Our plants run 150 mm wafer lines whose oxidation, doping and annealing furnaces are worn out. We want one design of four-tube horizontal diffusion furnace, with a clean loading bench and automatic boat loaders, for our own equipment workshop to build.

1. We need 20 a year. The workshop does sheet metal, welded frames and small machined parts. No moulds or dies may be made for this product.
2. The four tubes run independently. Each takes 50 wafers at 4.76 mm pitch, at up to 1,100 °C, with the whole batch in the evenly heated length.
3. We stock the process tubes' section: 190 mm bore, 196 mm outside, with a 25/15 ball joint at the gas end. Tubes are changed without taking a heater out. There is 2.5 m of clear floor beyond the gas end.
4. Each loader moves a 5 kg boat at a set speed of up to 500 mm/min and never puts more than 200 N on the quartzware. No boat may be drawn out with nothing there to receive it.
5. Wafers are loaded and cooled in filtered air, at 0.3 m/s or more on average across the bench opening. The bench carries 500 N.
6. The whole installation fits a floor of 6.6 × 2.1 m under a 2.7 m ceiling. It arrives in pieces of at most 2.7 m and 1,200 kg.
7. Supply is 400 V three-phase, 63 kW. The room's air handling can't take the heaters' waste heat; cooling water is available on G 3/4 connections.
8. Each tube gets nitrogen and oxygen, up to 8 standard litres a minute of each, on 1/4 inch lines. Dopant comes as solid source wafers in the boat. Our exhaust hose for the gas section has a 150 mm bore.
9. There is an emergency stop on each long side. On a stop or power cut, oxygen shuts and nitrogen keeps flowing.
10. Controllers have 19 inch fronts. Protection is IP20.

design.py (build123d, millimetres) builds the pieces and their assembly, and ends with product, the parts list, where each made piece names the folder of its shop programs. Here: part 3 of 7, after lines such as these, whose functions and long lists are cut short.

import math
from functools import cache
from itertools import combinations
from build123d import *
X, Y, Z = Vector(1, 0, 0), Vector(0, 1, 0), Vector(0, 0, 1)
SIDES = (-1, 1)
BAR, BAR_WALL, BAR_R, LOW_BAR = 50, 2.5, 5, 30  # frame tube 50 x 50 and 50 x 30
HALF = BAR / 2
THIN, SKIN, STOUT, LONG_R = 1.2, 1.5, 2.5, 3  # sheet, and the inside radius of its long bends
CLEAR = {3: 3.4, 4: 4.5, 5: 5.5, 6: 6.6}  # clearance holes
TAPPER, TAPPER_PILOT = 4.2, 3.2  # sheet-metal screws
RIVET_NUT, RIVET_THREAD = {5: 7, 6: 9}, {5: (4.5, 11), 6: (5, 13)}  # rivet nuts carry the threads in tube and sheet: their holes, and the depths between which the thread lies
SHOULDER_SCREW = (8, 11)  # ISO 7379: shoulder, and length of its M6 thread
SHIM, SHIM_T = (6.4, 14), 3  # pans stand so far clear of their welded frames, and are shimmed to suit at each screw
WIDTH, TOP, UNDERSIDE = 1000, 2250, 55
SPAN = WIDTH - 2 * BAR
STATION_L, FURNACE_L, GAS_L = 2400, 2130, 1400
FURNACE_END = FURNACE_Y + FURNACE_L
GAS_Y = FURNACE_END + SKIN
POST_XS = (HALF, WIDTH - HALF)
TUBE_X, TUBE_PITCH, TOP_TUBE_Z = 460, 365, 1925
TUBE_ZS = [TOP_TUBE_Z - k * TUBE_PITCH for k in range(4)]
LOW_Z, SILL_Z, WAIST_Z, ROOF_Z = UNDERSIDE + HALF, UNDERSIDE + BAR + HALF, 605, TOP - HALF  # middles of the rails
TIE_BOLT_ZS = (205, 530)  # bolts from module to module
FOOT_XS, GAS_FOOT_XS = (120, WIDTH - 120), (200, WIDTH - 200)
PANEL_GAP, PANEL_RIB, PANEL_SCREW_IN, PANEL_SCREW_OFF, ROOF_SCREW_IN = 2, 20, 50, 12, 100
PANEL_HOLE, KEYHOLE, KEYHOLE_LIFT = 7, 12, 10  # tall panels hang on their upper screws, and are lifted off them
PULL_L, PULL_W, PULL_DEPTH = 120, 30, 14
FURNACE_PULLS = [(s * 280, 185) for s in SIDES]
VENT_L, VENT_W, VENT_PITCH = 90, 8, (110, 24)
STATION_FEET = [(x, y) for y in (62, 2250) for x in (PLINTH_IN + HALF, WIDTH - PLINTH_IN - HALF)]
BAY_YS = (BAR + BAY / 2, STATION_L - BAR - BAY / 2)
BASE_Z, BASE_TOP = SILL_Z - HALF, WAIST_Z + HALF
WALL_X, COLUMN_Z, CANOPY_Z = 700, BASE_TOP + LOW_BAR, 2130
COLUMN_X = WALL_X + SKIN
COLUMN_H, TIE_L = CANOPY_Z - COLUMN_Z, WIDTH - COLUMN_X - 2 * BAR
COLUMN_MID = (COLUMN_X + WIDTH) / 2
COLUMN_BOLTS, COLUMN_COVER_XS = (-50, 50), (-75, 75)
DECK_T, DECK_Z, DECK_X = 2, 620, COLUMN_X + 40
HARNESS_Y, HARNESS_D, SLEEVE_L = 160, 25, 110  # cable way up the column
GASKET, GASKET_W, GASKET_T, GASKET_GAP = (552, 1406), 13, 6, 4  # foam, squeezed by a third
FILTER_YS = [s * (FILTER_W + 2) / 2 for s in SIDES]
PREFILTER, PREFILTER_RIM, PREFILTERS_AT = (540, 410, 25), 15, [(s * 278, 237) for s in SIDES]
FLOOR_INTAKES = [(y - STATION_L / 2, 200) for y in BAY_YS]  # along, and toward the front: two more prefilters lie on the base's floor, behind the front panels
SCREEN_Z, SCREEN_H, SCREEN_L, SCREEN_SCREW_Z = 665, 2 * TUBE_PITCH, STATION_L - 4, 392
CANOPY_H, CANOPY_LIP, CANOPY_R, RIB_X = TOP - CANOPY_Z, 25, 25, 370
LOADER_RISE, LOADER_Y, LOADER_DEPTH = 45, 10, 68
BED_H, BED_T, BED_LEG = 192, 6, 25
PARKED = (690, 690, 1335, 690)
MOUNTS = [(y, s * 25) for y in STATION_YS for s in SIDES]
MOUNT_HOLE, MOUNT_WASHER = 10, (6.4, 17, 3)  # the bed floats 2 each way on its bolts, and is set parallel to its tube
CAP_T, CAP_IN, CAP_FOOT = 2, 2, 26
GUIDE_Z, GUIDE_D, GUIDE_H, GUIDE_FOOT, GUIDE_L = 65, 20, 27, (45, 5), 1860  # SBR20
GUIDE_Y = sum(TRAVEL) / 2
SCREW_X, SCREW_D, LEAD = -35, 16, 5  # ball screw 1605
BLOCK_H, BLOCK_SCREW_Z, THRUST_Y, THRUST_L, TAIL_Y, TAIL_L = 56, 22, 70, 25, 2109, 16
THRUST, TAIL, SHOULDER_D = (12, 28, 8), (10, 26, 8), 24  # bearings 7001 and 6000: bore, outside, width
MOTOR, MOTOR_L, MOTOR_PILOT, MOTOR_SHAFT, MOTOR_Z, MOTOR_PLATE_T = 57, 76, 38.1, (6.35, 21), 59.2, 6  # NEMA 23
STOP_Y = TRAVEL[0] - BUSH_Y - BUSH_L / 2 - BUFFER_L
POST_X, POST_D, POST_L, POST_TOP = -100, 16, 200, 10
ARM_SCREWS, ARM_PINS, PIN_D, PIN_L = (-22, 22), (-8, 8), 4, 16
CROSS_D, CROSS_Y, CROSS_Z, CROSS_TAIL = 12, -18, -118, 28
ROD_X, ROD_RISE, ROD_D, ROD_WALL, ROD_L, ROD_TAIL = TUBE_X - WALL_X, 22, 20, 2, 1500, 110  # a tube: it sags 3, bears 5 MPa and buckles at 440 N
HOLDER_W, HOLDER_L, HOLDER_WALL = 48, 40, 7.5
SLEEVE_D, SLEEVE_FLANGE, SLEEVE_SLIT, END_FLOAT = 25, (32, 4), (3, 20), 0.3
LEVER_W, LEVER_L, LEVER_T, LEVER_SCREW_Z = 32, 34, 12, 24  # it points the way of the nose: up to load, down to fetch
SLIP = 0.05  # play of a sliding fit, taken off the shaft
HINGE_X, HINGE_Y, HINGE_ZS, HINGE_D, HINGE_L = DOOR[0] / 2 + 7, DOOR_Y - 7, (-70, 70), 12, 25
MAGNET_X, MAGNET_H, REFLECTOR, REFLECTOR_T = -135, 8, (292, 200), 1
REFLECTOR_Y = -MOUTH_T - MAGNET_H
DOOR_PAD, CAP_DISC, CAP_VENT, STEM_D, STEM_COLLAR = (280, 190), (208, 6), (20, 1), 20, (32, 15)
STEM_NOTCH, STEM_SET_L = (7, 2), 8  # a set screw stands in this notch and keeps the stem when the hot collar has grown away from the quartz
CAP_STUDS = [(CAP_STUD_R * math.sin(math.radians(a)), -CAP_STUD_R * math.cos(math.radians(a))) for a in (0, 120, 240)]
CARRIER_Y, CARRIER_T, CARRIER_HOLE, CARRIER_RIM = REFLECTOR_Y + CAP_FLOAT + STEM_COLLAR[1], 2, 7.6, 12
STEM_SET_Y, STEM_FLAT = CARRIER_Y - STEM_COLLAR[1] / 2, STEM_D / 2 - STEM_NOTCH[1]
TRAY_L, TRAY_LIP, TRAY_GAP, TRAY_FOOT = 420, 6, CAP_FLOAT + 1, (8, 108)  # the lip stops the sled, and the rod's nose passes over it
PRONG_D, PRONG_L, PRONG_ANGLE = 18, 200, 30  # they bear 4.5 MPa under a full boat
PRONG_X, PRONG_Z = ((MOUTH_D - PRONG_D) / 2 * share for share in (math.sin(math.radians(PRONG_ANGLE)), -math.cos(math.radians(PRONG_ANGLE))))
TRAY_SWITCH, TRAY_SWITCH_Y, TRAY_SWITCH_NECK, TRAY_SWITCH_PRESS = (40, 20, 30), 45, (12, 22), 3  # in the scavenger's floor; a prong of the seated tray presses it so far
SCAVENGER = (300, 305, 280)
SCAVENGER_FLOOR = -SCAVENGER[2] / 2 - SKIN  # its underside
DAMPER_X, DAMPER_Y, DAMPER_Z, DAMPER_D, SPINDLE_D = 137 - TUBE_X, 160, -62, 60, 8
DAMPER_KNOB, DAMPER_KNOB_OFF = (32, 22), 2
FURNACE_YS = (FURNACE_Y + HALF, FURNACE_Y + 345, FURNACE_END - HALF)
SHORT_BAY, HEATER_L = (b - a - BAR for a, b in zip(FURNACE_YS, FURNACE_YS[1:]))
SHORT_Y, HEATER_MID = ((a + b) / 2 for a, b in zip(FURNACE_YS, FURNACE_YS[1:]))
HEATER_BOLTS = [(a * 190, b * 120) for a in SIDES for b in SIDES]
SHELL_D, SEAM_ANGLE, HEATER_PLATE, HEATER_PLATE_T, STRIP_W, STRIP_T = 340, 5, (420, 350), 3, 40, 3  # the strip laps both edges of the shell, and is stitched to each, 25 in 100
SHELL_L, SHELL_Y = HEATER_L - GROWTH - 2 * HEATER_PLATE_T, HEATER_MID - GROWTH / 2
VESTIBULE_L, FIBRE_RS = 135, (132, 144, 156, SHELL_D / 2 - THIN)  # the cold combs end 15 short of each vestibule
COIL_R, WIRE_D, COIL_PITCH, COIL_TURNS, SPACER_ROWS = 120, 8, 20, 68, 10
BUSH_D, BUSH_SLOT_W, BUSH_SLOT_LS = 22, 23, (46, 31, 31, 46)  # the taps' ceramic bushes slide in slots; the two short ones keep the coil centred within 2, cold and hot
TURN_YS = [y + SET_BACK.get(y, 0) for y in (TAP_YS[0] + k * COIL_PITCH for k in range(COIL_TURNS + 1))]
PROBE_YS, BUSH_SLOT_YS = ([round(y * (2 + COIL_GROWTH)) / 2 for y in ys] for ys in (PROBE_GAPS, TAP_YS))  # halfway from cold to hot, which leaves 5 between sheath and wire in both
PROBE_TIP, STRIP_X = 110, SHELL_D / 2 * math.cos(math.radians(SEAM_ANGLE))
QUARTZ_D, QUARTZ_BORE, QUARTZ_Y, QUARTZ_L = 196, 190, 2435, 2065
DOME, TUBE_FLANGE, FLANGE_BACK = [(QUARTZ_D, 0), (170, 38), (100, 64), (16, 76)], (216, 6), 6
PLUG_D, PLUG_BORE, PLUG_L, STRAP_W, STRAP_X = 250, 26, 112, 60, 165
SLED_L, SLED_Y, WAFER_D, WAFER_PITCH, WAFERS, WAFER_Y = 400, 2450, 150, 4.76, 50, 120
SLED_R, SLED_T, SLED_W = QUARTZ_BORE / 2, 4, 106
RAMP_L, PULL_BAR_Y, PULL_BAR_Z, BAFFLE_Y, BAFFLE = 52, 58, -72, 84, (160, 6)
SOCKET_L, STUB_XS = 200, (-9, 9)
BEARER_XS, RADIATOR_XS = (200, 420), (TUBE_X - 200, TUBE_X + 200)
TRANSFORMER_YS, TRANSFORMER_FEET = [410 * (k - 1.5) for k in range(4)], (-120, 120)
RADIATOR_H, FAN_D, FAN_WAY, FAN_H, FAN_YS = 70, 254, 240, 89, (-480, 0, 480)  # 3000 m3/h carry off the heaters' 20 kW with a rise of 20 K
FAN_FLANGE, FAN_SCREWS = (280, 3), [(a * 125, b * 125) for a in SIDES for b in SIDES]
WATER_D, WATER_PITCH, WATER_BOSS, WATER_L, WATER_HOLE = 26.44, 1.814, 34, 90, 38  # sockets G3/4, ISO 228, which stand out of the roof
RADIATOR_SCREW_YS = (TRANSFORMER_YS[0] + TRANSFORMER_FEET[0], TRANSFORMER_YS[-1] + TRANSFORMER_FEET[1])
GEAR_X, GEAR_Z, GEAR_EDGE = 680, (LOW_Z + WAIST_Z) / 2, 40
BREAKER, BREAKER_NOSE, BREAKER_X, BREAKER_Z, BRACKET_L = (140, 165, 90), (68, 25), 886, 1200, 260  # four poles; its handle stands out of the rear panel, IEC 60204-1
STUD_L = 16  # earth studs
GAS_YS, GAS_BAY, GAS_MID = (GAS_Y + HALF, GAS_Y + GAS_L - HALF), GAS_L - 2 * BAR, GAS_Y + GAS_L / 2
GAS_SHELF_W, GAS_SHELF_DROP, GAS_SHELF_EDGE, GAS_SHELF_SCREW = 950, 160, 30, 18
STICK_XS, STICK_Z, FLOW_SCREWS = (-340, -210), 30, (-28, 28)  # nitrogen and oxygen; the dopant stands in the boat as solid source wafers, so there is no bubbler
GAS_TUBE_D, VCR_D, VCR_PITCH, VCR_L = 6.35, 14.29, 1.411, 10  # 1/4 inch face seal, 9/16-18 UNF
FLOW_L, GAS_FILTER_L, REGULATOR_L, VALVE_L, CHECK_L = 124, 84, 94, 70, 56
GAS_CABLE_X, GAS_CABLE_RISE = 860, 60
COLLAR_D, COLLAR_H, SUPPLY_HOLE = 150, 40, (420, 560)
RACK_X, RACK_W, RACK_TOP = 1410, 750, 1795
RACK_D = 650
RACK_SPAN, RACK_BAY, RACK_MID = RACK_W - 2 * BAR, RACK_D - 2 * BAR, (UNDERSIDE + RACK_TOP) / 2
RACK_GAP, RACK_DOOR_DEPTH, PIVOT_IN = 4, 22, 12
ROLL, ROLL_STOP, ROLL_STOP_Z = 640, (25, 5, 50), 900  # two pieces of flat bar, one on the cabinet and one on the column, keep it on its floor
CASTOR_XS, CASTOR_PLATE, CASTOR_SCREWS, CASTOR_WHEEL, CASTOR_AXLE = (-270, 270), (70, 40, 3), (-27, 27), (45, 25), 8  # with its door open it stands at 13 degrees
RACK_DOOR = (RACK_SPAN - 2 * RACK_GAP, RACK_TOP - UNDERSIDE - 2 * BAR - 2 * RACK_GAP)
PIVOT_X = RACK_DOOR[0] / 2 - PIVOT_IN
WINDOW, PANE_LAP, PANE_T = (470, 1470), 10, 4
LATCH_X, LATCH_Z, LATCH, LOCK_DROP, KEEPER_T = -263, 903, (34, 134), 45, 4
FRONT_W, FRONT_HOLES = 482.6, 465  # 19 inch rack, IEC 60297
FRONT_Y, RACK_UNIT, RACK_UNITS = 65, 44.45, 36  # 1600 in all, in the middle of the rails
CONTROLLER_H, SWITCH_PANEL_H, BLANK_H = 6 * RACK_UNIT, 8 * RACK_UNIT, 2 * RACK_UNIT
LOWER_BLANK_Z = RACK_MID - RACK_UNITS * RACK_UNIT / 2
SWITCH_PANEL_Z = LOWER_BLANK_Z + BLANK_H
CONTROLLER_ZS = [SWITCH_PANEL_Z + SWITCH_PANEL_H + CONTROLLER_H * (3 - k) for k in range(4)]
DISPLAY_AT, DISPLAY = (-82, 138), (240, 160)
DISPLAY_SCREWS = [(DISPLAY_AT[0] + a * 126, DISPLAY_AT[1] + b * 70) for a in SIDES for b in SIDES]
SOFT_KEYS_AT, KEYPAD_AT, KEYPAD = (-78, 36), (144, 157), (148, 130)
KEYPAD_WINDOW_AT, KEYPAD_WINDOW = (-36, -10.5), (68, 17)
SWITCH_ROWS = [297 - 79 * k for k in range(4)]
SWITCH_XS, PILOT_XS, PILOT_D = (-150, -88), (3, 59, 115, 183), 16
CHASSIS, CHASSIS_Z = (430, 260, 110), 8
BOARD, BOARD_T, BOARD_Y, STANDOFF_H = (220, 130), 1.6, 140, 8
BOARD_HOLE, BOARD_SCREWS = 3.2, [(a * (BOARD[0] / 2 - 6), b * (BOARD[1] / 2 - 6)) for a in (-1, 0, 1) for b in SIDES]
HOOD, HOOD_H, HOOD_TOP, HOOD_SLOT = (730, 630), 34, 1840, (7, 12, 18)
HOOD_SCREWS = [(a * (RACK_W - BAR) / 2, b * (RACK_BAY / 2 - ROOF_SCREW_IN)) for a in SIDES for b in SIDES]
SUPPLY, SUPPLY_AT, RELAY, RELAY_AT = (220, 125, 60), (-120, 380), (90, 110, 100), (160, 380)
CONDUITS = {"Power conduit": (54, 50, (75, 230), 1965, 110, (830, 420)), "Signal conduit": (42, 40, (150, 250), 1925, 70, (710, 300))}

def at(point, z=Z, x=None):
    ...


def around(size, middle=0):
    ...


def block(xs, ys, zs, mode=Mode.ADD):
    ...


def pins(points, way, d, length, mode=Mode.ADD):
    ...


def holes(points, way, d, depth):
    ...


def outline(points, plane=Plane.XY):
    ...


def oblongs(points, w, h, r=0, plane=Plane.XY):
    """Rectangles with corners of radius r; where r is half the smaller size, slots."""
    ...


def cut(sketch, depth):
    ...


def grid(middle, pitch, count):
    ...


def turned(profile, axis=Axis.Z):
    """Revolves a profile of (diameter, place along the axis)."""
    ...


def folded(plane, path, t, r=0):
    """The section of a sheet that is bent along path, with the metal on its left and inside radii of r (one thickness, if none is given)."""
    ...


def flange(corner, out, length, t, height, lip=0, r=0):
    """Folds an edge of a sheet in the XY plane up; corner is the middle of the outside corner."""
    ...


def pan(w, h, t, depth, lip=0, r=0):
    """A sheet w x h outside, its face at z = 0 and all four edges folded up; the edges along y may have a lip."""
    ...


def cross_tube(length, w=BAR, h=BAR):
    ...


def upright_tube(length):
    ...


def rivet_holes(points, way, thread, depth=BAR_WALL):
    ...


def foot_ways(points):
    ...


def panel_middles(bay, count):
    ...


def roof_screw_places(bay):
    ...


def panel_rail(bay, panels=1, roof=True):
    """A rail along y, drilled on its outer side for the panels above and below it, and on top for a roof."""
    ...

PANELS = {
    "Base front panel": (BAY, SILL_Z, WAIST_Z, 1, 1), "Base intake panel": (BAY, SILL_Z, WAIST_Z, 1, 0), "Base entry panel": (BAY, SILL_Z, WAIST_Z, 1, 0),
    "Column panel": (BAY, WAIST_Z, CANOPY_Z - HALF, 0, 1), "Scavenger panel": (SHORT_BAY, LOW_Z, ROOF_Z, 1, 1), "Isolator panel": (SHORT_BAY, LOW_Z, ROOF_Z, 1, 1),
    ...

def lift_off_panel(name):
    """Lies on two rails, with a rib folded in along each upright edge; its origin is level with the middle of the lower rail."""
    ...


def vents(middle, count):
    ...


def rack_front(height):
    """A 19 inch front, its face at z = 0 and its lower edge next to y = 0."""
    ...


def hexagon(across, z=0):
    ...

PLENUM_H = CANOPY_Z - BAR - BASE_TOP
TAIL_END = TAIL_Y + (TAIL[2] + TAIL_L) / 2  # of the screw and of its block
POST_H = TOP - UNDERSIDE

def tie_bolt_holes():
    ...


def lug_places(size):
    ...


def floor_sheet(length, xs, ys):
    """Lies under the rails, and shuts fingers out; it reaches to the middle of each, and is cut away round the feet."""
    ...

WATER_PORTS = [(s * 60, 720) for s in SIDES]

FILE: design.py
@cache
def make_fibre_layer(k):  # soft blanket, drawn as the shell squeezes it
    with BuildPart() as p:
        length = SHELL_L - 2 * VESTIBULE_L
        Cylinder(FIBRE_RS[k + 1], length)
        Cylinder(FIBRE_RS[k], length, mode=Mode.SUBTRACT)
        w, l = WIRE_D + 1, WIRE_D + 16  # slits for taps and probes, loosely packed with wool
        extrude(oblongs([(0, z) for z in BUSH_SLOT_YS + PROBE_YS], w, l, w, Plane.YZ), SHELL_D, mode=Mode.SUBTRACT)
    return p.part


@cache
def make_vestibule():  # the packing of quartz wool in its bore and round its rim is drawn as a part of it
    with BuildPart() as p:
        outside, nose = 2 * FIBRE_RS[-1], 2 * FIBRE_RS[0] - 1
        turned([(QUARTZ_D, -8), (nose, -8), (nose, 0), (outside, 0), (outside, VESTIBULE_L), (QUARTZ_D, VESTIBULE_L)])
    return p.part


@cache
def make_coil():  # the turns are plain rings
    with BuildPart() as p:
        with BuildSketch(Plane.XZ):
            with Locations([(COIL_R, z) for z in TURN_YS]):
                RegularPolygon(WIRE_D / 2, 6, major_radius=False, rotation=30)
        revolve()
        block(around(WIRE_D / 2, -COIL_R), around(WIRE_D), (TURN_YS[0], TURN_YS[-1]))
    return p.part


@cache
def make_coil_spacer():
    """A ceramic comb with a notch for each turn."""
    with BuildPart() as p:
        tip, root, back = COIL_R - 7, COIL_R + WIRE_D / 2, FIBRE_RS[0] - 0.15
        teeth = [(r, turn + z) for turn in TURN_YS for r, z in ((tip, -6.5), (root, -4), (root, 4), (tip, 6.5))]
        first, last = TURN_YS[0] - COIL_PITCH / 2, TURN_YS[-1] + COIL_PITCH / 2
        extrude(outline([(back, last), (back, first), (tip, first), *teeth, (tip, last)], Plane.XZ), 6, both=True)
    return p.part


TAP_BUSH_R, TAP_END_R, LUG_OFF = FIBRE_RS[-1] + 24, FIBRE_RS[-1] + 44, 7


@cache
def make_power_tap():
    with BuildPart() as p:
        start = COIL_R + WIRE_D / 2
        turned([(0, start), (WIRE_D, start), (WIRE_D, TAP_BUSH_R), (2 * LUG_OFF, TAP_BUSH_R), (2 * LUG_OFF, TAP_END_R), (0, TAP_END_R)])
    return p.part


@cache
def make_tap_bush():
    with BuildPart() as p:
        turned([(WIRE_D + 0.2, FIBRE_RS[-1]), (BUSH_D, FIBRE_RS[-1]), (BUSH_D, TAP_BUSH_R), (WIRE_D + 0.2, TAP_BUSH_R)])
    return p.part


@cache
def make_thermocouple():
    with BuildPart() as p:
        tip = PROBE_TIP - STRIP_X - STRIP_T
        turned([(0, tip), (6, tip), (6, -STRIP_T), (8, -STRIP_T), (8, 0), (14, 0), (14, 10), (30, 12), (30, 34), (0, 34)])
    return p.part


TUBE_END, HEATER_END = QUARTZ_Y + QUARTZ_L, SHELL_Y + SHELL_L / 2 + HEATER_PLATE_T
FRONT_COLLAR_T, REAR_COLLAR_T = FURNACE_YS[1] + HALF - STATION_L - SCAVENGER[1], TUBE_END - FLANGE_BACK - TUBE_FLANGE[1] - HEATER_END


@cache
def make_tube_collar(t):
    """Soft fibre. One fills the gap between scavenger and heater; the other, between heater and flange, takes the loader's pull."""
    with BuildPart() as p:
        turned([(QUARTZ_D, 0), (260, 0), (260, t), (QUARTZ_D, t)])
    return p.part


@cache
def make_process_tube():
    """It is changed from the rear, through the gas cabinet."""
    with BuildPart() as p:
        (d, t), end = TUBE_FLANGE, QUARTZ_L
        back = end - FLANGE_BACK
        turned([(QUARTZ_BORE + 2, 0), (QUARTZ_D, 0), (QUARTZ_D, back - t), (d, back - t), (d, back), (QUARTZ_D, back), *((across, end + z) for across, z in DOME),
                (16, end + 150), (25, end + 156), (25, end + 164), (16, end + 170),  # ball joint 25/15
                (11, end + 170), (11, end + 73), (98, end + 61), (165, end + 36), (QUARTZ_BORE, end - 1), (QUARTZ_BORE, 3)])
    return p.part


@cache
def make_heat_plug():
    """Rigid fibre over the dome: it keeps the glow out of the gas cabinet, seals the partition, and takes the loader's push from the flange."""
    with BuildPart() as p:
        hollow = [(d + 1, z + 0.5) for d, z in DOME[:-1]]
        turned([(PLUG_BORE, PLUG_L), (PLUG_D, PLUG_L), (PLUG_D, -FLANGE_BACK), (hollow[0][0], -FLANGE_BACK), *hollow, (PLUG_BORE, DOME[-1][1])])
    return p.part


STRAP_H = TUBE_END + PLUG_L - GAS_Y
STRAP_SCREWS = [x for x, _ in HEATER_BOLTS[::2]]


@cache
def make_tube_strap():
    """Holds the heat plug, and with it the tube, to the heater's uprights."""
    with BuildPart() as p:
        end = STRAP_SCREWS[1] + 15
        extrude(folded(Plane.XZ, [(-end, 0), (-STRAP_X, 0), (-STRAP_X, STRAP_H), (STRAP_X, STRAP_H), (STRAP_X, 0), (end, 0)], STOUT, LONG_R), STRAP_W / 2, both=True)
        holes([(0, 0, STRAP_H)], Z, PLUG_BORE + 4, STOUT)
        holes([(x, 0) for x in STRAP_SCREWS], Z, 8, STOUT)
    return p.part


@cache
def make_tube_cap():
    """Opaque quartz, which the door's springs lay on the tube's mouth; the spent gas leaves by two crossed grooves."""
    with BuildPart() as p:
        (d, t), (w, deep) = CAP_DISC, CAP_VENT
        start, face = CARRIER_Y - STEM_COLLAR[1] + 1, QUARTZ_Y - STATION_L
        turned([(0, start), (STEM_D - 0.1, start), (STEM_D - 0.1, face - t), (d, face - t), (d, face), (0, face)], Axis.Y)
        block(around(STEM_D), around(STEM_NOTCH[0], STEM_SET_Y), (STEM_FLAT, STEM_D), Mode.SUBTRACT)
        for across, high in ((w, 2 * d), (2 * d, w)):
            block(around(across), (face - deep, face), around(high), Mode.SUBTRACT)
    return p.part

@cache
def make_gas_inlet():
    """The socket of the ball joint 25/15, with a stub for each gas; its pinch clamp is not drawn."""
    with BuildPart() as p:
        turned([(25, 158), (32, 158), (32, 188), (0, 188), (0, 184), (24, 184), (24, 178), (11, 174), (11, 170), (16, 170), (25, 164)])
        pins([(x, 0, 188) for x in STUB_XS], Z, GAS_TUBE_D, SOCKET_L - 188)
        holes([(x, 0, SOCKET_L) for x in STUB_XS], -Z, 4, SOCKET_L - 184)
    return p.part


@cache
def make_sled():
    """Lies on the floor of the tube. From the mouth inward: a ramp, the bar that it is pulled by, a pocket for the nose, the baffle that it is pushed by, and the boat."""
    with BuildPart() as p:
        d, floor = 2 * SLED_R - 0.1, SLED_R - SLED_T
        turned([(0, 0), (d - 4, 0), (d, 8), (d, SLED_L - 8), (d - 4, SLED_L), (0, SLED_L)], Axis.Y)
        block(around(SLED_W), (0, SLED_L), (-SLED_R, -55), Mode.INTERSECT)
        holes([(0, PULL_BAR_Y, 0)], Y, 2 * floor, BAFFLE_Y - PULL_BAR_Y)
        holes([(0, BAFFLE_Y + BAFFLE[1], 0)], Y, 2 * floor, SLED_L)
        cut(outline([(0, 0), (0, -floor), (RAMP_L, PULL_BAR_Z), (PULL_BAR_Y, PULL_BAR_Z), (PULL_BAR_Y, 0)], Plane.YZ), SLED_W)
        pins([(0, BAFFLE_Y, 0)], Y, *BAFFLE)
    return p.part


@cache
def make_loading_tray():
    """Carries the tube's floor on into the clean air, for the boat to be loaded on and to cool on; its origin is that of the tube's mouth.

    With the door open it is hooked in, outer end high: its prongs go under the tube and bear on the rim of the end wall, and its inner feet drop behind that rim.
    Only then does a prong press the tray switch, without which the loader doesn't run.
    """
    with BuildPart() as p:
        end = QUARTZ_Y - STATION_L - TRAY_GAP
        start, outside = end - TRAY_L, 2 * (SLED_R + SLED_T + 1)
        turned([(QUARTZ_BORE - 2 * TRAY_LIP, start), (outside, start), (outside, end), (QUARTZ_BORE, end), (QUARTZ_BORE, start + 5), (QUARTZ_BORE - 2 * TRAY_LIP, start + 5)], Axis.Y)
        block(around(SLED_W + 14), (start, end), (-outside, 0), Mode.INTERSECT)
        pins([(s * PRONG_X, start, PRONG_Z) for s in SIDES], Y, PRONG_D, TRAY_L + PRONG_L)
        d, depth = TRAY_FOOT
        pins([(s * PRONG_X, y, -depth) for s in SIDES for y in (start + 20, SKIN + 1 + d / 2)], Z, d, depth + PRONG_Z)
    return p.part


@cache
def make_wafer_load():
    """Wafers on edge in the two slotted rods of their boat."""
    with BuildPart() as p:
        pins([(0, k * WAFER_PITCH, 0) for k in range(WAFERS)], Y, WAFER_D, 0.7)
        rod, lean = 8, math.radians(20)
        reach = SLED_R - SLED_T - rod
        pins([(s * reach * math.sin(lean), -15, -reach * math.cos(lean)) for s in SIDES], Y, 2 * rod, WAFERS * WAFER_PITCH + 26)
        block(around(2 * reach * math.sin(lean)), (0, WAFERS * WAFER_PITCH), (-reach * math.cos(lean) - 2, 2 - WAFER_D / 2))
    return p.part


# ==== Furnace: power and cooling
TRANSFORMER_BOLTS = [(x - sum(BEARER_XS) / 2, y) for x in BEARER_XS for y in TRANSFORMER_FEET]


@cache
def make_transformer():
    with BuildPart() as p:
        block(around(260), around(290), (0, 5))
        block(around(120), around(320), (5, 325))
        extrude(oblongs([(0, s * 85) for s in SIDES], 190, 160, 25, Plane.XY.offset(70)), 190)
        block(around(60), around(200), (325, 350))  # terminals
        holes(TRANSFORMER_BOLTS, Z, CLEAR[6], 5)
    return p.part


@cache
def make_switchgear(size, heat_sink=False):
    with BuildPart() as p:
        w, h, deep = size
        block(around(w), around(h + 32), (0, 3))
        block(around(w), around(h), (3, deep - 20))
        block(around(w), around(h - 50), (deep - 20, deep))
        if heat_sink:
            extrude(oblongs(grid((0, 0), (16, 0), (13, 1)), 10, h + 2, 0, Plane.XY.offset(8)), 70, mode=Mode.SUBTRACT)
        else:
            block(around(w / 3), around(20), (deep, deep + 14))
        holes([(0, y) for y in lug_places(size)], Z, CLEAR[5], 3)
    return p.part


@cache
def make_main_breaker():
    with BuildPart() as p:
        (w, h, deep), (d, length) = BREAKER, BREAKER_NOSE
        block(around(w), around(h + 32), (0, 3))
        block(around(w), around(h), (3, deep))
        pins([(0, 0, deep)], Z, d, length)
        holes([(0, 0, deep + length)], -Z, 10 + SLIP, 20)
        holes([(0, y) for y in lug_places(BREAKER)], Z, CLEAR[5], 3)
    return p.part


@cache
def make_breaker_handle():
    with BuildPart() as p:
        turned([(0, -18), (10, -18), (10, 0), (64, 0), (64, 5), (0, 5)])
        extrude(oblongs([(0, 0)], 16, 62, 16, Plane.XY.offset(5)), 25)
        holes([(-8, -18, 16)], X, 8, 16)  # for a padlock
    return p.part


RADIATOR_SCREWS = [(x - TUBE_X, y) for x in RADIATOR_XS for y in RADIATOR_SCREW_YS]


@cache
def make_radiator():
    """Its flange shuts the space between the bearers and the roof, so that the fans draw through the whole core."""
    with BuildPart() as p:
        w, l = RADIATOR_XS[1] - RADIATOR_XS[0], 1520
        block(around(w + BAR), around(HEATER_L - 6), (-3, 0))
        block(around(w - BAR), around(l), (-RADIATOR_H, 0))
        cut(oblongs(grid((0, 0), (0, 38), (1, 36)), w - BAR - 30, 30), RADIATOR_H)  # air ways between the fins
        pins(WATER_PORTS, Z, WATER_BOSS, WATER_L)
        holes([(*port, WATER_L) for port in WATER_PORTS], -Z, WATER_D, 20)
        holes([(*port, WATER_L) for port in WATER_PORTS], -Z, 19, WATER_L)
        holes(RADIATOR_SCREWS, -Z, CLEAR[6], 3)
    return p.part


@cache
def make_fan():
    """Stands on the roof, where it is changed from outside."""
    with BuildPart() as p:
        w, t = FAN_FLANGE
        extrude(oblongs([(0, 0)], w, w, 8), t)
        pins([(0, 0)], Z, FAN_D, FAN_H)
        holes([(0, 0)], Z, FAN_WAY, FAN_H)
        pins([(0, 0, 10)], Z, 100, FAN_H - 10)
        with PolarLocations(80, 5, 18), Locations((0, 0, 40)):
            Box(68, 60, 2, rotation=(35, 0, 0))
        for d in range(120, FAN_WAY, 20):  # finger guard
            turned([(d - 2, FAN_H - 2), (d + 2, FAN_H - 2), (d + 2, FAN_H), (d - 2, FAN_H)])
        block(around(FAN_WAY + 6), around(8), (FAN_H - 6, FAN_H))
        holes(FAN_SCREWS, Z, CLEAR[5], t)
    return p.part


# ==== Gas cabinet
def shelf_holes():
    rivet_holes([(s * PANEL_SCREW_OFF, HALF, z - GAS_SHELF_DROP - GAS_SHELF_SCREW - UNDERSIDE) for z in TUBE_ZS for s in SIDES], -Y, 5)


@cache
def make_gas_near_post():
    with BuildPart() as p:
        upright_tube(POST_H)
        shelf_holes()
        tie_bolt_holes()
    return p.part


@cache
def make_gas_far_post():
    with BuildPart() as p:
        upright_tube(POST_H)
        shelf_holes()
    return p.part


@cache
def make_gas_rail():
    with BuildPart() as p:
        panel_rail(GAS_BAY, 2)
    return p.part


@cache
def make_gas_end_rail():
    with BuildPart() as p:
        panel_rail(SPAN, roof=False)
        foot_ways([(0, x - WIDTH / 2) for x in GAS_FOOT_XS])
    return p.part


@cache
def make_gas_floor():
    with BuildPart() as p:
        floor_sheet(GAS_L, GAS_FOOT_XS, [y - GAS_MID for y in GAS_YS])
    return p.part


@cache
def make_partition():
    """Covers the whole face of the gas cabinet, so that a leak goes up its exhaust and nowhere else."""
    with BuildPart() as p:
        block(around(WIDTH - 2 * PANEL_GAP), (UNDERSIDE + PANEL_GAP, TOP), (0, SKIN))
        for d, points in ((PLUG_D, [(TUBE_X, z) for z in TUBE_ZS]), (HARNESS_D, [(GAS_CABLE_X, z + GAS_CABLE_RISE) for z in TUBE_ZS]),
                          (9, [(x, z) for x in POST_XS for z in TIE_BOLT_ZS] + [(TUBE_X + x, z) for x in STRAP_SCREWS for z in TUBE_ZS])):
            holes([(x - WIDTH / 2, z) for x, z in points], Z, d, SKIN)
    return p.part


@cache
def make_gas_panel():
    with BuildPart() as p:
        lift_off_panel("Gas panel")
        cut(oblongs([(0, WAIST_Z - LOW_Z + FURNACE_PULLS[0][1])], PULL_L, PULL_W, 3), THIN)
    return p.part


@cache
def make_gas_end_panel():
    with BuildPart() as p:
        lift_off_panel("Gas end panel")
        vents((0, 250), (6, 8))
    return p.part


GAS_ROOF_SCREWS = [(x - WIDTH / 2, y) for x in POST_XS for y in roof_screw_places(GAS_BAY)]
GAS_SHELF_SCREWS = [(a * (WIDTH / 2 - HALF - PANEL_SCREW_OFF), b * (GAS_BAY / 2 - SHIM_T)) for a in SIDES for b in SIDES]


@cache
def make_gas_roof():
    with BuildPart() as p:
        extrude(oblongs([(0, 0)], WIDTH - 4, GAS_L - 2, 3), THIN)
        holes(GAS_ROOF_SCREWS, Z, CLEAR[5], THIN)
        holes([(0, 0)], Z, COLLAR_D - 2 * SKIN, THIN)
        holes([SUPPLY_HOLE], Z, 60, THIN)
    return p.part


@cache
def make_exhaust_collar():
    with BuildPart() as p:
        Cylinder(COLLAR_D / 2, COLLAR_H, align=(Align.CENTER, Align.CENTER, Align.MIN))
        holes([(0, 0)], Z, COLLAR_D - 2 * SKIN, COLLAR_H)
    return p.part


@cache
def make_gas_shelf():
    with BuildPart() as p:
        pan(GAS_SHELF_W, GAS_BAY - 2 * SHIM_T, THIN, GAS_SHELF_EDGE)
        holes([(x, -GAS_BAY / 2, GAS_SHELF_SCREW) for x, _ in GAS_SHELF_SCREWS[::2]], Y, PANEL_HOLE, GAS_BAY)
        holes([(x, y) for x in STICK_XS for y in FLOW_SCREWS], Z, CLEAR[4], THIN)
        holes([(SUPPLY_HOLE[0], -SUPPLY_HOLE[1])], Z, 60, THIN)
    return p.part


def face_seals(length, outlet=VCR_D):
    """Gas comes in at the female end, at y = length, and leaves by the male end."""
    pins([(0, 0, 0)], Y, 19, length)
    pins([(0, 0, 0)], -Y, outlet, VCR_L)
    holes([(0, length, 0)], -Y, VCR_D, VCR_L)
    holes([(0, -VCR_L, 0)], Y, 4.6, length + VCR_L)


@cache
def make_flow_controller():
    with BuildPart() as p:
        block(around(30), around(76, FLOW_L / 2), (-STICK_Z, 14))
        block(around(26), around(76, FLOW_L / 2), (14, 100))
        face_seals(FLOW_L)
        holes([(0, FLOW_L / 2 + y, -STICK_Z) for y in FLOW_SCREWS], Z, 4, 10)
    return p.part


@cache
def make_gas_filter():
    with BuildPart() as p:
        pins([(0, 18, 0)], Y, 30, GAS_FILTER_L - 36)
        face_seals(GAS_FILTER_L)
    return p.part


@cache
def make_regulator():
    with BuildPart() as p:
        middle = (0, REGULATOR_L / 2)
        pins([(*middle, -STICK_Z)], Z, 50, STICK_Z + 40)  # it stands on the shelf
        pins([(*middle, 40)], Z, 24, 25)
        pins([(*middle, 65)], Z, 52, 24)
        pins([(*middle, 0)], -X, 14, 45)
        pins([(-45, middle[1], 0)], -X, 50, 22)  # gauge
        face_seals(REGULATOR_L)
    return p.part


@cache
def make_gas_valve():
    with BuildPart() as p:
        block(around(28), around(28, VALVE_L / 2), around(28))
        pins([(0, VALVE_L / 2, 14)], Z, 34, 55)
        face_seals(VALVE_L)
    return p.part


@cache
def make_hand_valve():
    with BuildPart() as p:
        block(around(28), around(28, VALVE_L / 2), around(28))
        pins([(0, VALVE_L / 2, 14)], Z, 22, 28)
        pins([(0, VALVE_L / 2, 42)], Z, 38, 20)
        face_seals(VALVE_L)
    return p.part


@cache
def make_check_valve():
    with BuildPart() as p:
        pins([(0, 14, 0)], Y, 24, CHECK_L - 28)
        face_seals(CHECK_L, GAS_TUBE_D)  # the hose to the process tube takes its stub
    return p.part


# ==== Control cabinet
@cache
def make_cabinet_post():
    with BuildPart() as p:
        upright_tube(RACK_TOP - UNDERSIDE)
    return p.part


@cache
def make_cabinet_sill():
    with BuildPart() as p:
        cross_tube(RACK_SPAN)
        rivet_holes([(PIVOT_X, PIVOT_IN - HALF, HALF)], -Z, 6, BAR)
        rivet_holes([(x + a, 0, -HALF) for x in CASTOR_XS for a in CASTOR_SCREWS], Z, 6)
    return p.part


@cache
def make_cabinet_side_rail():
    with BuildPart() as p:
        panel_rail(RACK_BAY)
    return p.part


@cache
def make_cabinet_back_rail():
    with BuildPart() as p:
        panel_rail(RACK_SPAN, roof=False)
        rivet_holes([(0, y + a, -HALF) for y in CASTOR_XS for a in CASTOR_SCREWS], Z, 6)
    return p.part


@cache
def make_castor_fork():
    """Its origin lies on the floor, under its wheel."""
    with BuildPart() as p:
        (l, w, t), (d, tread) = CASTOR_PLATE, CASTOR_WHEEL
        cheek = tread / 2 + 0.5
        extrude(oblongs([(0, 0)], l, w, 4, Plane.XY.offset(UNDERSIDE)), -t)
        extrude(outline([(-w / 2, UNDERSIDE - t), (-10, d / 4), (10, d / 4), (w / 2, UNDERSIDE - t)], Plane.YZ), cheek + t, both=True)
        block(around(2 * cheek), around(w), (0, UNDERSIDE - t), Mode.SUBTRACT)
        pins([(-cheek, 0, d / 2)], X, CASTOR_AXLE, 2 * cheek)
        extrude(oblongs([(0, d / 2)], d + 4, 10, 10, Plane.YZ.offset(cheek + t)), 4)  # brake lever
        holes([(x, 0, UNDERSIDE) for x in CASTOR_SCREWS], -Z, CLEAR[6], t)
    return p.part


@cache
def make_castor_wheel():
    with BuildPart() as p:
        d, tread = CASTOR_WHEEL
        Cylinder(d / 2, tread)
        chamfer(p.edges().filter_by(GeomType.CIRCLE), 2)
        Hole(CASTOR_AXLE / 2 + SLIP)
    return p.part


def foot_screws(size, middle=(0, 0)):
    return [(middle[0] + s * (size[0] / 2 + 8), middle[1]) for s in SIDES]


@cache
def make_cabinet_floor():
    with BuildPart() as p:
        block(around(RACK_SPAN), (BAR, RACK_D - BAR), (-STOUT, 0))
        rivet_holes(foot_screws(SUPPLY, SUPPLY_AT) + foot_screws(RELAY, RELAY_AT), -Z, 5, STOUT)
        cut(oblongs(grid((0, 160), VENT_PITCH, (5, 5)), VENT_L, VENT_W, VENT_W / 2), STOUT)
    return p.part


@cache
def make_floor_unit(size):
    with BuildPart() as p:
        w, l, h = size
        block(around(w + 32), around(l), (0, 2))
        block(around(w), around(l), (2, h - 15))
        block(around(w), around(l - 30), (h - 15, h))
        holes(foot_screws(size), Z, CLEAR[5], 2)
    return p.part


RAIL_HOLES = [RACK_UNIT * (k - (RACK_UNITS - 1) / 2) + off for k in range(RACK_UNITS) for off in (-15.875, 0, 15.875)]  # three to a unit


@cache
def make_rack_rail():
    with BuildPart() as p:
        back = FRONT_Y + STOUT
        extrude(folded(Plane.XY, [(10 - FRONT_HOLES / 2, back), (-RACK_SPAN / 2, back), (-RACK_SPAN / 2, 30)], STOUT), RACK_DOOR[1] / 2, both=True)
        rivet_holes([(-FRONT_HOLES / 2, FRONT_Y, z) for z in RAIL_HOLES], Y, 5, STOUT)
    return p.part


KEEPER = (24, 50)


@cache
def make_latch_keeper():
    with BuildPart() as p:
        block((0, KEEPER[0]), (0, KEEPER_T), around(KEEPER[1]))
    return p.part


@cache
def make_roll_stop():
    with BuildPart() as p:
        block(*map(around, ROLL_STOP))
    return p.part


@cache
def make_cabinet_side():
    with BuildPart() as p:
        lift_off_panel("Cabinet side")
    return p.part


@cache
def make_cabinet_back():
    with BuildPart() as p:
        lift_off_panel("Cabinet back")
    return p.part


LATCH_SCREWS = (-15, 50)


@cache
def make_cabinet_door():
    with BuildPart() as p:
        pan(*RACK_DOOR, SKIN, RACK_DOOR_DEPTH)
        cut(oblongs([(0, 0)], *WINDOW, 3), SKIN)
        holes([(-LATCH_X, LATCH_Z - LOCK_DROP - RACK_MID)], Z, 20.5, SKIN)
        holes([(-LATCH_X, LATCH_Z + z - RACK_MID) for z in LATCH_SCREWS], Z, CLEAR[4], SKIN)
        holes([(-PIVOT_X, -RACK_DOOR[1] / 2, PIVOT_IN)], Y, 8.25, RACK_DOOR[1])
    return p.part


@cache
def make_pane():
    with BuildPart() as p:
        extrude(oblongs([(0, 0)], WINDOW[0] + 2 * PANE_LAP, WINDOW[1] + 2 * PANE_LAP, 2), PANE_T)
    return p.part


PIVOT_SHOULDER = 10
LATCH_BACK, CAM_T = RACK_DOOR_DEPTH + KEEPER_T + 1, 3  # the cam passes 1 behind the keeper


@cache
def make_latch_body():
    with BuildPart() as p:
        extrude(oblongs([(0, 0)], *LATCH, 5), 12)
        fillet(p.edges().group_by(Axis.Z)[-1], 2)
        extrude(oblongs([(0, 18)], 20, 84, 4, Plane.XY.offset(12)), 2)  # flush lever
        pins([(0, -LOCK_DROP)], -Z, 20, LATCH_BACK)
        holes([(0, -LOCK_DROP, 12)], -Z, 14 + SLIP, LATCH_BACK + 12)
        holes([(0, y) for y in LATCH_SCREWS], Z, 4, 9)
    return p.part


@cache
def make_latch_plug():
    with BuildPart() as p:
        turned([(0, -LATCH_BACK), (14, -LATCH_BACK), (14, 12), (22, 12), (22, 14), (20, 15), (0, 15)])
        block(around(8), around(8), (-LATCH_BACK - CAM_T, -LATCH_BACK))
        block(around(2), around(10), (10, 15), Mode.SUBTRACT)
        holes([(0, 0, -LATCH_BACK - CAM_T)], Z, 5, 10)
    return p.part


@cache
def make_latch_cam():
    with BuildPart() as p:
        reach = LATCH_X + RACK_SPAN / 2 - 7
        extrude(oblongs([((10 - reach) / 2, 0)], reach + 10, 20, 10), -CAM_T)
        cut(oblongs([(0, 0)], 8.2, 8.2), CAM_T)
    return p.part


@cache
def make_hood():
    with BuildPart() as p:
        pan(*HOOD, SKIN, HOOD_H)
        w, h, pitch = HOOD_SLOT
        for plane, size, across in ((Plane.XZ, *HOOD), (Plane.YZ, *HOOD[::-1])):
            cut(oblongs(grid((0, HOOD_H / 2 + 2), (pitch, 0), (size // pitch - 3, 1)), w, h, 0, plane), across)
        holes(HOOD_SCREWS, Z, CLEAR[5], SKIN)
        for _, thread, (x, y), *_ in CONDUITS.values():
            holes([(x, RACK_D / 2 - y)], Z, thread + 0.5, SKIN)
    return p.part


HOOD_SPACER = [(CLEAR[5], 0), (16, 0), (16, HOOD_TOP - SKIN - RACK_TOP), (CLEAR[5], HOOD_TOP - SKIN - RACK_TOP)]


@cache
def make_hood_spacer():
    with BuildPart() as p:
        turned(HOOD_SPACER)
    return p.part


def conduit_corners(name):
    _, _, (x, y), arch, _, (entry_y, entry_z) = CONDUITS[name]
    return [Vector(p) for p in ((RACK_X + x, y, HOOD_TOP), (RACK_X + x, y, arch), (RACK_X + x, entry_y, arch), (RACK_X + x, entry_y, entry_z), (WIDTH + THIN, entry_y, entry_z))]


def rounded_run(corners, r):
    """Start, middle and end of the arc at each square corner of a run."""
    turns = [(b, (b - a).normalized(), (c - b).normalized()) for a, b, c in zip(corners, corners[1:], corners[2:])]
    return [(b - u * r, b + (v - u) * r * (1 - math.sqrt(0.5)), b + v * r) for b, u, v in turns]


@cache
def make_conduit(name):
    with BuildPart() as p:
        d, thread, _, _, r, _ = CONDUITS[name]
        corners = [c - conduit_corners(name)[0] for c in conduit_corners(name)]
        arcs, bore = rounded_run(corners, r), thread - 8
        with BuildLine() as path:
            for a, b in zip([corners[0], *(arc[2] for arc in arcs)], [*(arc[0] for arc in arcs), corners[-1]]):
                Line(a, b)
            for arc in arcs:
                ThreePointArc(*arc)
        with BuildSketch():
            Circle(d / 2)
            Circle(bore / 2, mode=Mode.SUBTRACT)
        sweep(path=path.wire())
        for end, way in ((corners[0], -Z), (corners[-1], -X)):  # end fittings
            pins([end], way, thread, 12)
            pins([end], -way, d + 8, 12)
            holes([end - way * 12], way, bore, 24)
    return p.part


@cache
def make_controller_front():
    with BuildPart() as p:
        rack_front(CONTROLLER_H)
        cut(oblongs([DISPLAY_AT], *DISPLAY, 2), STOUT)
        holes(DISPLAY_SCREWS, -Z, CLEAR[3], STOUT)
        cut(oblongs([SOFT_KEYS_AT, KEYPAD_AT], 30, 6, 3), STOUT)  # for the tails of the keys
    return p.part


@cache
def make_chassis():
    with BuildPart() as p:
        w, l, h = CHASSIS
        bend = 2 * THIN
        block(around(w - 2 * bend), (0, l - bend), (0, THIN))
        for s in SIDES:
            flange((s * w / 2, (l - bend) / 2, 0), X * s, l - bend, THIN, h)
        flange((0, l, 0), Y, w - 2 * bend, THIN, 30)
        holes([(x, BOARD_Y + y) for x, y in BOARD_SCREWS], Z, 4.2, THIN)
    return p.part


@cache
def make_board():
    with BuildPart() as p:
        block(around(BOARD[0]), around(BOARD[1]), (0, BOARD_T))
        holes(BOARD_SCREWS, Z, BOARD_HOLE, BOARD_T)
    return p.part


@cache
def make_display():
    with BuildPart() as p:
        x, y = DISPLAY_AT
        block(around(DISPLAY[0] + 22, x), around(DISPLAY[1] + 10, y), (-STOUT - 18, -STOUT))
        extrude(oblongs([DISPLAY_AT], DISPLAY[0] - 1, DISPLAY[1] - 1, 2), STOUT, dir=-Z)
        holes([(*s, -STOUT) for s in DISPLAY_SCREWS], -Z, 3, 8)
    return p.part


@cache
def make_soft_keys():
    with BuildPart() as p:
        extrude(oblongs([(0, 0)], 240, 12, 2), 1)
        extrude(oblongs(grid((0, 0), (24, 0), (10, 1)), 17, 26), 4)
    return p.part


@cache
def make_keypad():
    with BuildPart() as p:
        extrude(oblongs([(0, 0)], *KEYPAD, 3), 1.5)
        extrude(oblongs(grid((0, 0), (24, 21), (6, 6)), 18, 15), 3)
        extrude(oblongs([KEYPAD_WINDOW_AT], *KEYPAD_WINDOW, 0, Plane.XY.offset(0.5)), 3, mode=Mode.SUBTRACT)
    return p.part


ROCKER = (30, 22)
ROCKERS, PILOTS = ([(x, y) for y in SWITCH_ROWS for x in xs] for xs in (SWITCH_XS, PILOT_XS))


@cache
def make_switch_panel():
    with BuildPart() as p:
        rack_front(SWITCH_PANEL_H)
        cut(oblongs(ROCKERS, *ROCKER), STOUT)
        holes(PILOTS, -Z, 12.2, STOUT)
    return p.part


@cache
def make_rocker():
    with BuildPart() as p:
        w, h = ROCKER
        extrude(oblongs([(0, 0)], w + 6, h + 6, 2), 2.5)
        extrude(outline([(-h / 2 + 2, 2), (h / 2 - 2, 2), (h / 2 - 2, 8), (0, 4.5), (-h / 2 + 2, 4)], Plane.YZ), w / 2 - 3, both=True)
        block(around(w - 0.2), around(h - 0.2), (-22, 0))
        extrude(outline([(s * (w / 2 + out), -STOUT - z) for s, out, z in ((1, 0.5, 0), (1, -0.2, 6), (-1, -0.2, 6), (-1, 0.5, 0))], Plane.XZ), 4, both=True)  # barbs
    return p.part


@cache
def make_pilot_lamp():
    with BuildPart() as p:
        turned([(0, -28), (12, -28), (12, -STOUT - 5), (13, -STOUT), (12, -STOUT), (12, 0), (PILOT_D, 0), (PILOT_D, 2), (12, 6), (0, 7)])
    return p.part


@cache
def make_blank_front():
    with BuildPart() as p:
        rack_front(BLANK_H)
        cut(oblongs([(-35, BLANK_H / 2)], 105, 14, 7), STOUT)  # finger slot
    return p.part


# ==== Screws
@cache
def make_cap_screw(d, length):
    with BuildPart() as p:
        head = {3: 5.5, 4: 7, 5: 8.5, 6: 10}[d]
        turned([(0, -length), (d, -length), (d, 0), (head, 0), (head, d), (0, d)])
        extrude(hexagon(d - 1, d), -0.55 * d, mode=Mode.SUBTRACT)
    return p.part


@cache
def make_button_screw(d, length):
    with BuildPart() as p:
        head, high = {3: 5.7, 4: 7.6, 5: 9.5, 6: 10.5}[d], 0.55 * d
        turned([(0, -length), (d, -length), (d, 0), (head, 0), (head, 0.15 * high), (0.8 * head, 0.65 * high), (0.45 * head, high), (0, high)])
        extrude(hexagon(0.6 * d, high), -0.6 * high, mode=Mode.SUBTRACT)
    return p.part


@cache
def make_sunk_screw(d, length):
    with BuildPart() as p:
        turned([(0, -length), (d, -length), (d, -0.62 * d), (2.24 * d, 0), (0, 0)])
        extrude(hexagon(d - 2), -0.4 * d, mode=Mode.SUBTRACT)
    return p.part


@cache
def make_shoulder_screw(length):
    with BuildPart() as p:
        d, thread = SHOULDER_SCREW
        turned([(0, -length - thread), (6, -length - thread), (6, -length), (d, -length), (d, 0), (13, 0), (13, 5.5), (0, 5.5)])
        extrude(hexagon(4, 5.5), -3, mode=Mode.SUBTRACT)
    return p.part


@cache
def make_rivet_nut(d):  # its flush head and the bulge behind the wall are left out
    with BuildPart() as p:
        start, end = RIVET_THREAD[d]
        turned([(d + 0.4, 0), (RIVET_NUT[d], 0), (RIVET_NUT[d], -end), (d, -end), (d, -start), (d + 0.4, -start)])
    return p.part


@cache
def make_earth_stud():  # with its lug, lock washer and nut in one
    with BuildPart() as p:
        turned([(0, 0), (8, 0), (8, 1), (6, 1), (6, 3), (12, 3), (12, 6), (6, 6), (6, STUD_L), (0, STUD_L)])
        extrude(hexagon(10, 6), 5)
    return p.part


@cache
def make_spring_pin():  # its slit is left out
    with BuildPart() as p:
        pins([(0, 0)], Z, PIN_D, PIN_L)
        holes([(0, 0)], Z, PIN_D - 1.6, PIN_L)
    return p.part


@cache
def make_set_screw(d, length):
    with BuildPart() as p:
        pins([(0, 0)], -Z, d, length)
        extrude(hexagon(d / 2), -2, mode=Mode.SUBTRACT)
    return p.part


@cache
def make_nut(thread, across, height):
    with BuildPart() as p:
        extrude(hexagon(across), height)
        holes([(0, 0)], Z, thread, height)
    return p.part


@cache
def make_tapping_screw(length):
    with BuildPart() as p:
        turned([(0, -length), (0.8, -length), (TAPPER, 3.4 - length), (TAPPER, 0), (8, 0), (8, 2), (5.2, 3.5), (0, 3.5)])
    return p.part


# ==== Where each copy stands
TURNED, FLIPPED, UPENDED = Rot(0, 0, 180), Rot(0, 180, 0), Rot(180, 0, 0)
OUTWARD = tuple(zip(POST_XS, (Rot(), TURNED)))  # front and rear: what faces -x at the front faces +x at the rear


def within(frames, places):
    return [f * p for f in frames for p in places]


def spots(points, z=0, turn=Rot()):
    return [Pos(x, y, z) * turn for x, y in points]


def driven(points, way):
    """Screws whose shanks point that way."""
    return [at(p, -way) for p in points]


def side_rails(ys, zs):
    return [Pos(x, y, z) * turn for x, turn in OUTWARD for y in ys for z in zs]


def hung(name, ys, sides):
    """Panels on the front (-1) or the rear (1) of the machine."""
    return [at((WIDTH / 2 + s * (WIDTH / 2 + THIN), y, PANELS[name][1]), -X * s, -Y * s) for s in sides for y in ys]


LOADERS = [Pos(WALL_X, 0, z + LOADER_RISE) for z in TUBE_ZS]
CARRIAGES = [f * Pos(0, y, 0) for f, y in zip(LOADERS, PARKED)]
SCREW_AXES = within(LOADERS, [Pos(SCREW_X, 0, 0)])
MOTORS = within(SCREW_AXES, [at((0, THRUST_Y, MOTOR_Z), -Y, X)])
STOPS = within(LOADERS, [Pos(-BED_T, STOP_Y, GUIDE_Z), Pos(-BED_T, 2 * GUIDE_Y - STOP_Y, GUIDE_Z) * UPENDED])
CLAMPS = within(CARRIAGES, [Pos(POST_X, 0, CROSS_Z)])
HOLDERS = within(CARRIAGES, [Pos(ROD_X, CROSS_Y, CROSS_Z)])
ROD_AXES = within(HOLDERS, [Pos(0, 0, ROD_RISE)])
LEVERS = within(ROD_AXES, [Pos(0, -HOLDER_L / 2 - END_FLOAT - LEVER_T / 2, 0)])
TAIL_ENDS = within(SCREW_AXES, [Pos(0, TAIL_END, 0)])
THRUST_RINGS = within(SCREW_AXES, [at((0, THRUST_Y + k * THRUST[2], 0), Y) for k in range(2)])
TAIL_RINGS = within(SCREW_AXES, [at((0, TAIL_Y, 0), Y)])
MOUTHS = [Pos(TUBE_X, STATION_L, z) for z in TUBE_ZS]
HINGES = within(MOUTHS, [Pos(HINGE_X, HINGE_Y, z) for z in HINGE_ZS])
CAP_GUIDES = within(MOUTHS, [at((x, REFLECTOR_Y - REFLECTOR_T, z), Y) for x, z in CAP_STUDS])

TRAY_SWITCHES = within(MOUTHS, [Pos(PRONG_X, TRAY_SWITCH_Y, SCAVENGER_FLOOR)])
DAMPERS = within(MOUTHS, [Pos(DAMPER_X, DAMPER_Y, DAMPER_Z)])
DAMPER_KNOBS = within(MOUTHS, [at((DAMPER_X, -DAMPER_KNOB_OFF, DAMPER_Z), -Y, X)])
HEATERS = [at((TUBE_X, SHELL_Y, z), Y, X) for z in TUBE_ZS]
SLEDS = [Pos(TUBE_X, SLED_Y, z - 0.05) for z in TUBE_ZS]
GAS_SHELVES = [Pos(WIDTH / 2, GAS_MID, z - GAS_SHELF_DROP) for z in TUBE_ZS]
STICKS = within(GAS_SHELVES, [Pos(x, 0, STICK_Z) for x in STICK_XS])
RACK = Pos(RACK_X, 0, 0)
RACK_POST_XS = [RACK_X + s * (RACK_W - BAR) / 2 for s in SIDES]
RACK_ZS = (LOW_Z, RACK_TOP - HALF)
RACK_FLOOR = RACK * Pos(0, 0, LOW_Z + 15)
FRONTS = [at((RACK_X, FRONT_Y - STOUT, z), -Y, X) for z in (*CONTROLLER_ZS, SWITCH_PANEL_Z, LOWER_BLANK_Z)] + [at((RACK_X, FRONT_Y - STOUT, 2 * RACK_MID - LOWER_BLANK_Z), -Y, -X)]
CHASSES = [RACK * Pos(0, FRONT_Y, z + CHASSIS_Z) for z in CONTROLLER_ZS]
LATCH_PLACE = at((RACK_X + LATCH_X, 0, LATCH_Z), -Y, X)
PIVOTS = [at((RACK_X + PIVOT_X, PIVOT_IN, RACK_MID + s * (RACK_DOOR[1] / 2 + RACK_GAP)), -Z * s) for s in SIDES]
HOOD_PLACE = RACK * Pos(0, RACK_D / 2, HOOD_TOP) * UPENDED
DECKS = [Pos(DECK_X, y, DECK_Z) for y in BAY_YS]
FILTERS = [at((COLUMN_X + BAR + GASKET_GAP, y + m, COLUMN_Z + COLUMN_H / 2), X, Y) for y in BAY_YS for m in FILTER_YS]
SCREENS = [at((WALL_X, STATION_L / 2, SCREEN_Z + k * SCREEN_H), X, Y) for k in range(2)]
CANOPY = Pos(WIDTH / 2, STATION_L / 2, CANOPY_Z)
END_Z = (SILL_Z + WAIST_Z) / 2
GEAR = at((GEAR_X + STOUT, HEATER_MID, GEAR_Z), X, Y)
TRANSFORMERS = [Pos(sum(BEARER_XS) / 2, HEATER_MID + y, BASE_Z) for y in TRANSFORMER_YS]
BRACKET = at((BREAKER_X, SHORT_Y, BREAKER_Z), X, Y)
TUBE_ENDS = [at((TUBE_X, TUBE_END, z), Y, X) for z in TUBE_ZS]
STRAPS = [at((TUBE_X, GAS_Y, z), Y, X) for z in TUBE_ZS]
RADIATOR = Pos(TUBE_X, HEATER_MID, TOP - BAR)
ROOF_TOP = Pos(TUBE_X, HEATER_MID, TOP + THIN)
HEATER_PANEL_YS = [HEATER_MID + y for y in panel_middles(HEATER_L, 2)]
FEET = {"station": STATION_FEET, "furnace": [(x, y) for y in FURNACE_YS[1:] for x in FOOT_XS], "gas": [(x, y) for y in GAS_YS for x in GAS_FOOT_XS]}
CASTORS = spots([(RACK_X + x, y) for y in (HALF, RACK_D - HALF) for x in CASTOR_XS])
EARTHS = {"furnace": GEAR * Pos(790, -80, 0), "gas": at((GAS_CABLE_X, FURNACE_END, 400), -Y), "base": at((780, 2200, DECK_Z), -Z), "canopy": at((RIB_X, 260, TOP - 60), -X),
          "cabinet": RACK_FLOOR * Pos(100, 540, 0), "rack": RACK * at((262, FRONT_Y, 260), -Y), "door": RACK * at((200, SKIN, 145), Y)}

HUNG = {
    "Base front panel": hung("Base front panel", BAY_YS, [-1]), "Base entry panel": hung("Base entry panel", BAY_YS[:1], [1]), "Base intake panel": hung("Base intake panel", BAY_YS[1:], [1]),
    "Column panel": hung("Column panel", BAY_YS, [1]), "Scavenger panel": hung("Scavenger panel", [SHORT_Y], [-1]), "Isolator panel": hung("Isolator panel", [SHORT_Y], [1]),
    "Heater panel": hung("Heater panel", HEATER_PANEL_YS, SIDES),
    "Transformer panel": hung("Transformer panel", HEATER_PANEL_YS, [-1]), "Switchgear panel": hung("Switchgear panel", HEATER_PANEL_YS, [1]),
    "Gas panel": hung("Gas panel", [GAS_MID + y for y in panel_middles(GAS_BAY, 2)], SIDES), "Gas end panel": [at((WIDTH / 2, GAS_Y + GAS_L + THIN, LOW_Z), -Y, X)],
    "Cabinet side": [at((RACK_X + s * (RACK_W / 2 + THIN), RACK_D / 2, LOW_Z), -X * s, -Y * s) for s in SIDES], "Cabinet back": [at((RACK_X, RACK_D + THIN, LOW_Z), -Y, X)],
}
BASE_FLOOR = Pos(WIDTH / 2, STATION_L / 2, BASE_Z) * Rot(0, 0, 90)
INTAKES = within(HUNG["Base intake panel"], spots(PREFILTERS_AT)) + within([BASE_FLOOR], spots(FLOOR_INTAKES))
STOP_PANELS = HUNG["Scavenger panel"] + HUNG["Isolator panel"]
PLENUM_PANELS = within(HUNG["Column panel"], [Pos(0, HALF + PLENUM_H / 2, THIN)])
END_PANEL_SCREWS = [s for side in SIDES for s in driven([(WIDTH / 2 + side * (SPAN / 2 - SHIM_T - SKIN), HALF, z) for z in TIE_BOLT_ZS], X * side)]
COLUMN_COVER_SCREWS = [s for side in SIDES for s in driven([(COLUMN_MID + x, HALF, COLUMN_Z + COLUMN_H / 2 + side * (COLUMN_H / 2 - LOW_BAR - SHIM_T - SKIN)) for x in COLUMN_COVER_XS], Z * side)]
SHELF_SCREWS = within(GAS_SHELVES, [at((x, y - math.copysign(THIN, y), -GAS_SHELF_SCREW), Y * -y) for x, y in GAS_SHELF_SCREWS])
LOADER_BOLTS = within(LOADERS, driven([(-BED_T - CAP_T * (y != STATION_L / 2) - MOUNT_WASHER[2], y, z) for y, z in MOUNTS], X))

PLACES = {
    **HUNG,
